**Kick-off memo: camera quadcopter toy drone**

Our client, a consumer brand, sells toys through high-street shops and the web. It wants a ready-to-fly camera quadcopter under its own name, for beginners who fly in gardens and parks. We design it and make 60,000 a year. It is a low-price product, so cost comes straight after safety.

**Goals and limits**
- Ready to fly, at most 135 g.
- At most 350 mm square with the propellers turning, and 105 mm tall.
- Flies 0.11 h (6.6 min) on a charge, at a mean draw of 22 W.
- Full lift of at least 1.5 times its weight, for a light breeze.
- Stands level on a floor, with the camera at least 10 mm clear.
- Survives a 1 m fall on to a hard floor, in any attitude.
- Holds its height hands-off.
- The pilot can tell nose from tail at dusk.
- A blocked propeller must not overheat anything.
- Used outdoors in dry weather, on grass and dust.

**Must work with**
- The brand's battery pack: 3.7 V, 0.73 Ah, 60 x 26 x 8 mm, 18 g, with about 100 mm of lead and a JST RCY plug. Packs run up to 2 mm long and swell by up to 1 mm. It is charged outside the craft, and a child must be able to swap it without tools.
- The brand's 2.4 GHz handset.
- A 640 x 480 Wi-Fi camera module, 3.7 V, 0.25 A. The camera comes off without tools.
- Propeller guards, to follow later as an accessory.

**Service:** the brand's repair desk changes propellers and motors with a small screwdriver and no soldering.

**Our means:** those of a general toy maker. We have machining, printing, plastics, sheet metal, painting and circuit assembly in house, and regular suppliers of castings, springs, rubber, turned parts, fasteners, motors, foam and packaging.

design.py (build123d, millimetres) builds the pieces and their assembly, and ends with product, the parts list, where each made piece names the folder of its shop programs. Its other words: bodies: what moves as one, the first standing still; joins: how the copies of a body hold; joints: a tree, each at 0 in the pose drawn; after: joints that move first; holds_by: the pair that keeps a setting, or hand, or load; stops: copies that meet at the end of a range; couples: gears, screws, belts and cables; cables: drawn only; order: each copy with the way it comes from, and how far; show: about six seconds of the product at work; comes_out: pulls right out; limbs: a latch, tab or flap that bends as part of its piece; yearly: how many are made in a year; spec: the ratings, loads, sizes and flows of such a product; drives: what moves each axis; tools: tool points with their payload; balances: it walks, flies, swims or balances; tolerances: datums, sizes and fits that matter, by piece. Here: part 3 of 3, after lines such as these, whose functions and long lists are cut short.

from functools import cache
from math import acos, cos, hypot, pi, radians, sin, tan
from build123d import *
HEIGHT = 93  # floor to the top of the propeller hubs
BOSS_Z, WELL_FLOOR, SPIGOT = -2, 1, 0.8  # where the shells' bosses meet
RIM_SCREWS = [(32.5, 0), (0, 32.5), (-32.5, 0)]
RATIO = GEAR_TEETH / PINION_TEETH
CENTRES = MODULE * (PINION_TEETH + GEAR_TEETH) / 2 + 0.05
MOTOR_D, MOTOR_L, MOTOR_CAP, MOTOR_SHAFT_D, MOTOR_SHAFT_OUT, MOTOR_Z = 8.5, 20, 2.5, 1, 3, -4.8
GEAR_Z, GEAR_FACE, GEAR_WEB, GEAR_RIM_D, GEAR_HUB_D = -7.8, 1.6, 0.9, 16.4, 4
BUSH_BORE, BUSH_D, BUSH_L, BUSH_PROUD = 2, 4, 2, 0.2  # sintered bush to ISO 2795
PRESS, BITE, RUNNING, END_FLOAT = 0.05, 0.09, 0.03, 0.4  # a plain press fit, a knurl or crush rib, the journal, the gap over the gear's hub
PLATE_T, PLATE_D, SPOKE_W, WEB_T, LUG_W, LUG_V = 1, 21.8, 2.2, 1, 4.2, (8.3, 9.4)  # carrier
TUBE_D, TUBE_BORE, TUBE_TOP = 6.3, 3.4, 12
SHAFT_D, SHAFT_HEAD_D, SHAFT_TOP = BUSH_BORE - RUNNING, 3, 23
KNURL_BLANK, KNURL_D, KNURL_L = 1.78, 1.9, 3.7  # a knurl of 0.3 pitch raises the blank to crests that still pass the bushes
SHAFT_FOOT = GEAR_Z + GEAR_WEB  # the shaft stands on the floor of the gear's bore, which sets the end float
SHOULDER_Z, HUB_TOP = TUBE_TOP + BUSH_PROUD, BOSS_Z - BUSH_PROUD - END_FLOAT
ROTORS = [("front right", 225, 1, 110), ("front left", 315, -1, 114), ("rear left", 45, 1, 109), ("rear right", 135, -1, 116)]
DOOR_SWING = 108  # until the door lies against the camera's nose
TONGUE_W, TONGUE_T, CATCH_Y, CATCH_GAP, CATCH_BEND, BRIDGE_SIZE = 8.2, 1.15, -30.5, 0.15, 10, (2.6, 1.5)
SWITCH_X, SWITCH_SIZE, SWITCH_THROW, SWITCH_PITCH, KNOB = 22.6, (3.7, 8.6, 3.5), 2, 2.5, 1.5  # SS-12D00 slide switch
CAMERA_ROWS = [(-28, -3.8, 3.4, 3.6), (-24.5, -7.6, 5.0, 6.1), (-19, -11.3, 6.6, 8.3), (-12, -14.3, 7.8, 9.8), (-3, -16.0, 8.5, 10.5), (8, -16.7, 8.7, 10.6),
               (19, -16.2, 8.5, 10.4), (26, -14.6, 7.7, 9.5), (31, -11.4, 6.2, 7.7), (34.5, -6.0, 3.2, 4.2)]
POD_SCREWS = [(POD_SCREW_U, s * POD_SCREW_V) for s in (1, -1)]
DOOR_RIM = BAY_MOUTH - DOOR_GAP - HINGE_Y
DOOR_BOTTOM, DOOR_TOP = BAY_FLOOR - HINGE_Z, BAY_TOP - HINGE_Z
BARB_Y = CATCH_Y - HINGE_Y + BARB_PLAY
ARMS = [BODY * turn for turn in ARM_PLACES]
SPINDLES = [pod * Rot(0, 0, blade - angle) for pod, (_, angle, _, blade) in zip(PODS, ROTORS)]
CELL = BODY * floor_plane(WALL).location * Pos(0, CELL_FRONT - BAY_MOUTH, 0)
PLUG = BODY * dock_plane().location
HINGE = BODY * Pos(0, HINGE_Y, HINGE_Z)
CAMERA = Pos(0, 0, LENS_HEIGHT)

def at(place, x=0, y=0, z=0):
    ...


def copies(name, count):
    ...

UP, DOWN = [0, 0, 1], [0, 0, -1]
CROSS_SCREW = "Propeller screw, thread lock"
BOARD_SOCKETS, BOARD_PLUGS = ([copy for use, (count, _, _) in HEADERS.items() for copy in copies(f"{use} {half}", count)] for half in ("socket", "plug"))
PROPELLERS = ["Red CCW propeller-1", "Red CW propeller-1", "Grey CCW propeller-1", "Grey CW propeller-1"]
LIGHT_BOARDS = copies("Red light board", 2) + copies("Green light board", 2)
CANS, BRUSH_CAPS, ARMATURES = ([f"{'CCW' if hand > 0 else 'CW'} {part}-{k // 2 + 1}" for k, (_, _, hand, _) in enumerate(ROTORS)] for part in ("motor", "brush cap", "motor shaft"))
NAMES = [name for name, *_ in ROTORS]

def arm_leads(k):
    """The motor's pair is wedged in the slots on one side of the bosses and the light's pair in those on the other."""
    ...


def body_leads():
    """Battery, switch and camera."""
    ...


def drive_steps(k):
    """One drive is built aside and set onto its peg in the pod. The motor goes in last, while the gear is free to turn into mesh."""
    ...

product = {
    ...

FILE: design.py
    "limbs": [{"name": "catch", "of": "Battery door-1", "box": [[-TONGUE_W, DOOR_RIM + 0.05, DOOR_TOP - 2], [TONGUE_W, BARB_Y + 3, DOOR_TOP + 2]],
               "at": at(HINGE, 0, DOOR_RIM, DOOR_TOP - TONGUE_T / 2), "axis": [-1, 0, 0], "range": [0, CATCH_BEND]}],
    "stops": [
        {"joint": "door", "at": DOOR_SWING, "between": ["Battery door-1", "Camera case left-1"]},
        {"joint": "cell", "at": 0, "between": ["Battery-1", "Battery bay-1"]},
        *[{"joint": "switch", "at": end, "between": ["Switch knob-1", "Power switch-1"]} for end in (0, SWITCH_THROW)],
    ],
    "couples": [{"follows": f"{name} motor", "drive": f"{name} rotor", "ratio": -RATIO, "between": [f"Pinion-{k + 1}", f"Main gear-{k + 1}"]} for k, name in enumerate(NAMES)],
    "drives": [{"joint": f"{name} rotor", "by": [CANS[k], ARMATURES[k]], "rated": 0.005, "peak": 0.009, "speed": 6300 * 6} for k, name in enumerate(NAMES)],
    "tools": [{"on": "Camera module-1", "at": at(CAMERA, 0, CAMERA_ROWS[0][0], 0), "payload_kg": 0}],
    "balances": True,
    # Rail VBAT: the cell, 3.7 V, 4 to 6 A in flight and 10 A in bursts, by 22 AWG leads to J1 and the pack's own JST plug, which toys run over its 3 A; it sits in moving air, clear of the pouch.
    # U1 reads the thermistor on the battery's socket, and lands the craft before the plug overheats.
    # Rail VSW: VBAT behind the 0.75 A resettable fuse F1 and the slide switch (plug J13), 0.4 A, for the regulator, the lights and the camera. No motor current passes the switch.
    # Rail +3V0: regulator U5, 40 mA, for controller U1, gyro U2, barometer U3 and radio U4 with its wire aerial (J12).
    # Motors, 0.5 ohm, 2.5 A each at full speed: low-side MOSFETs Q1 to Q4 (25 V, 5 milliohm, over 20 A) with flyback diodes, plugs J3 to J6 (3 A), a 28 AWG pair down each arm.
    # A blocked motor draws 6.5 A at most: U1 reads each one's 20 milliohm shunt, and cuts all four when one has drawn over 3.5 A for 0.2 s.
    # Lights: MOSFET Q5, plugs J7 to J10, a 32 AWG pair down each arm. Camera: plug J11, three leads to the socket in the belly.
    # No brakes or encoders. The switch stops the motors: without +3V0 the gate resistors hold all four MOSFETs off.
    "cables": [*(lead for k in range(4) for lead in arm_leads(k)), *body_leads()],
    "order": [
        {"put": ["Lower shell-1"]},
        {"put": ["Power switch-1", "Switch knob-1"], "from": UP, "travel": 20},
        {"put": ["Camera socket-1"], "from": UP, "travel": 20},
        {"put": ["Battery bay-1"], "from": UP, "travel": 30},
        {"put": copies("Bay screw", 4), "from": DOWN, "travel": 15},
        # Lights, motors, switch and camera socket come with their leads and plugs, and the board with the battery's socket: nothing is soldered in the shell.
        {"put": copies("Light lens", 4), "from": UP, "travel": 15},
        {"put": LIGHT_BOARDS, "from": UP, "travel": 15},
        *(step for k in range(4) for step in drive_steps(k)),
        {"group": "controller", "steps": [
            {"put": ["Flight board-1"]},
            {"put": ["Barometer-1", "Radio aerial-1", *BOARD_SOCKETS], "from": UP, "travel": 10},
            {"put": ["Barometer pad-1"], "from": UP, "travel": 10},
            {"put": copies("Grommet", 4), "from": UP, "travel": 10}]},
        {"group": "battery socket", "steps": [{"put": ["Battery socket-1"]}, {"put": ["Socket thermistor-1"], "from": UP, "travel": 10}]},
        {"put": ["@controller", "@battery socket"], "from": UP, "travel": 20},
        {"put": copies("Board screw", 4), "from": UP, "travel": 15},
        # Each pair of leads is pressed into its slots before it is plugged in.
        {"put": BOARD_PLUGS, "from": UP, "travel": 15},
        {"put": ["Upper shell-1"], "from": UP, "travel": 30},
        {"put": copies("Shell screw", len(ARMS) * (1 + len(POD_SCREWS)) + len(RIM_SCREWS)), "from": DOWN, "travel": 20},
        {"put": ["Battery-1"], "from": list(-CELL.y_axis.direction), "travel": 70},
        {"put": ["Battery plug-1"], "from": list(-PLUG.y_axis.direction), "travel": 20},
        {"group": "door", "steps": [{"put": ["Battery door-1"]}, {"put": ["Battery cushion-1"], "from": [0, 1, 0], "travel": 20}]},
        {"put": ["@door"], "from": [0, -1, 0], "travel": 20},
        {"put": ["Hinge pin-1"], "from": [1, 0, 0], "travel": 20},
        {"put": copies("Skid", 2), "from": DOWN, "travel": 15},
        {"put": copies("Skid screw", 4), "from": DOWN, "travel": 15},
        {"put": PROPELLERS, "from": UP, "travel": 20},
        *({"put": [f"{CROSS_SCREW}-{k + 1}"], "from": list((SPINDLES[k] * Rot(-90 * hand, 0, 0)).z_axis.direction), "travel": 15} for k, (_, _, hand, _) in enumerate(ROTORS)),
        {"group": "camera", "steps": [
            {"put": ["Camera case right-1"]},
            {"put": ["Camera module-1", "Camera aerial-1"], "from": [1, 0, 0], "travel": 15},
            {"put": ["Camera case left-1"], "from": [1, 0, 0], "travel": 15},
            {"put": copies("Camera screw", 4), "from": [1, 0, 0], "travel": 20}]},
        {"put": ["@camera"], "from": [0, 1, 0], "travel": 80},
        {"put": ["Camera plug-1"], "from": DOWN, "travel": 10},
    ],
    # The carrier's mould is held closely, and cut for nylon that has taken up the air's damp: its bores set the mesh and grip the motor.
    # With the centres 0.11 nearer the teeth keep some backlash, and with them 0.11 wider the contact ratio is still 1.
    # Shaft, gear, seats and the two bushes (0.07 each) together take at most 0.36 of the rotor's end float.
    "tolerances": {"Rotor shaft": {"datums": [[(SHAFT_D + SHAFT_HEAD_D) / 4, 0, SHOULDER_Z], [SHAFT_D / 2, 0, 0]], "features": [{"at": [0, 0, SHAFT_FOOT], "place": 0.05}]},
                   "Main gear": {"datums": [[GEAR_HUB_D / 2 - 0.4, 0, HUB_TOP - GEAR_Z], [(KNURL_D - BITE) / 2, 0, GEAR_FACE]], "features": [{"at": [0, 0, GEAR_WEB], "place": 0.07}]},
                   "Motor carrier": {"datums": [[PLATE_D / 2 - 0.3, 0, BOSS_Z], [0, 0, BOSS_Z + 1]],
                                     "features": [{"at": [0, 0, TUBE_TOP - 1], "d": BUSH_D - PRESS, "position": 0.105},
                                                  {"at": [-CENTRES, 0, 0], "d": MOTOR_D - BITE, "size": [-BITE / 2, BITE / 2], "position": 0.115}]}},
    "show": [
        {"move": {"catch": CATCH_BEND}, "seconds": 0.2},
        {"move": {"door": DOOR_SWING}, "seconds": 0.7},
        {"move": {"door": 0}, "seconds": 0.7},
        {"move": {"catch": 0, "switch": SWITCH_THROW}, "seconds": 0.3},
        {"light": True, "seconds": 0.4},
        {"move": {f"{name} rotor": 360 for name in NAMES}, "seconds": 1.2, "steady": True},
        {"move": {f"{name} rotor": 2520 for name in NAMES}, "seconds": 3, "steady": True},
    ],
    "spec": {"grams": 107, "size": [None, None, HEIGHT], "volts": 3.7, "watts": 22, "run_hours": 0.11, "use": "toy, outdoor"},
}
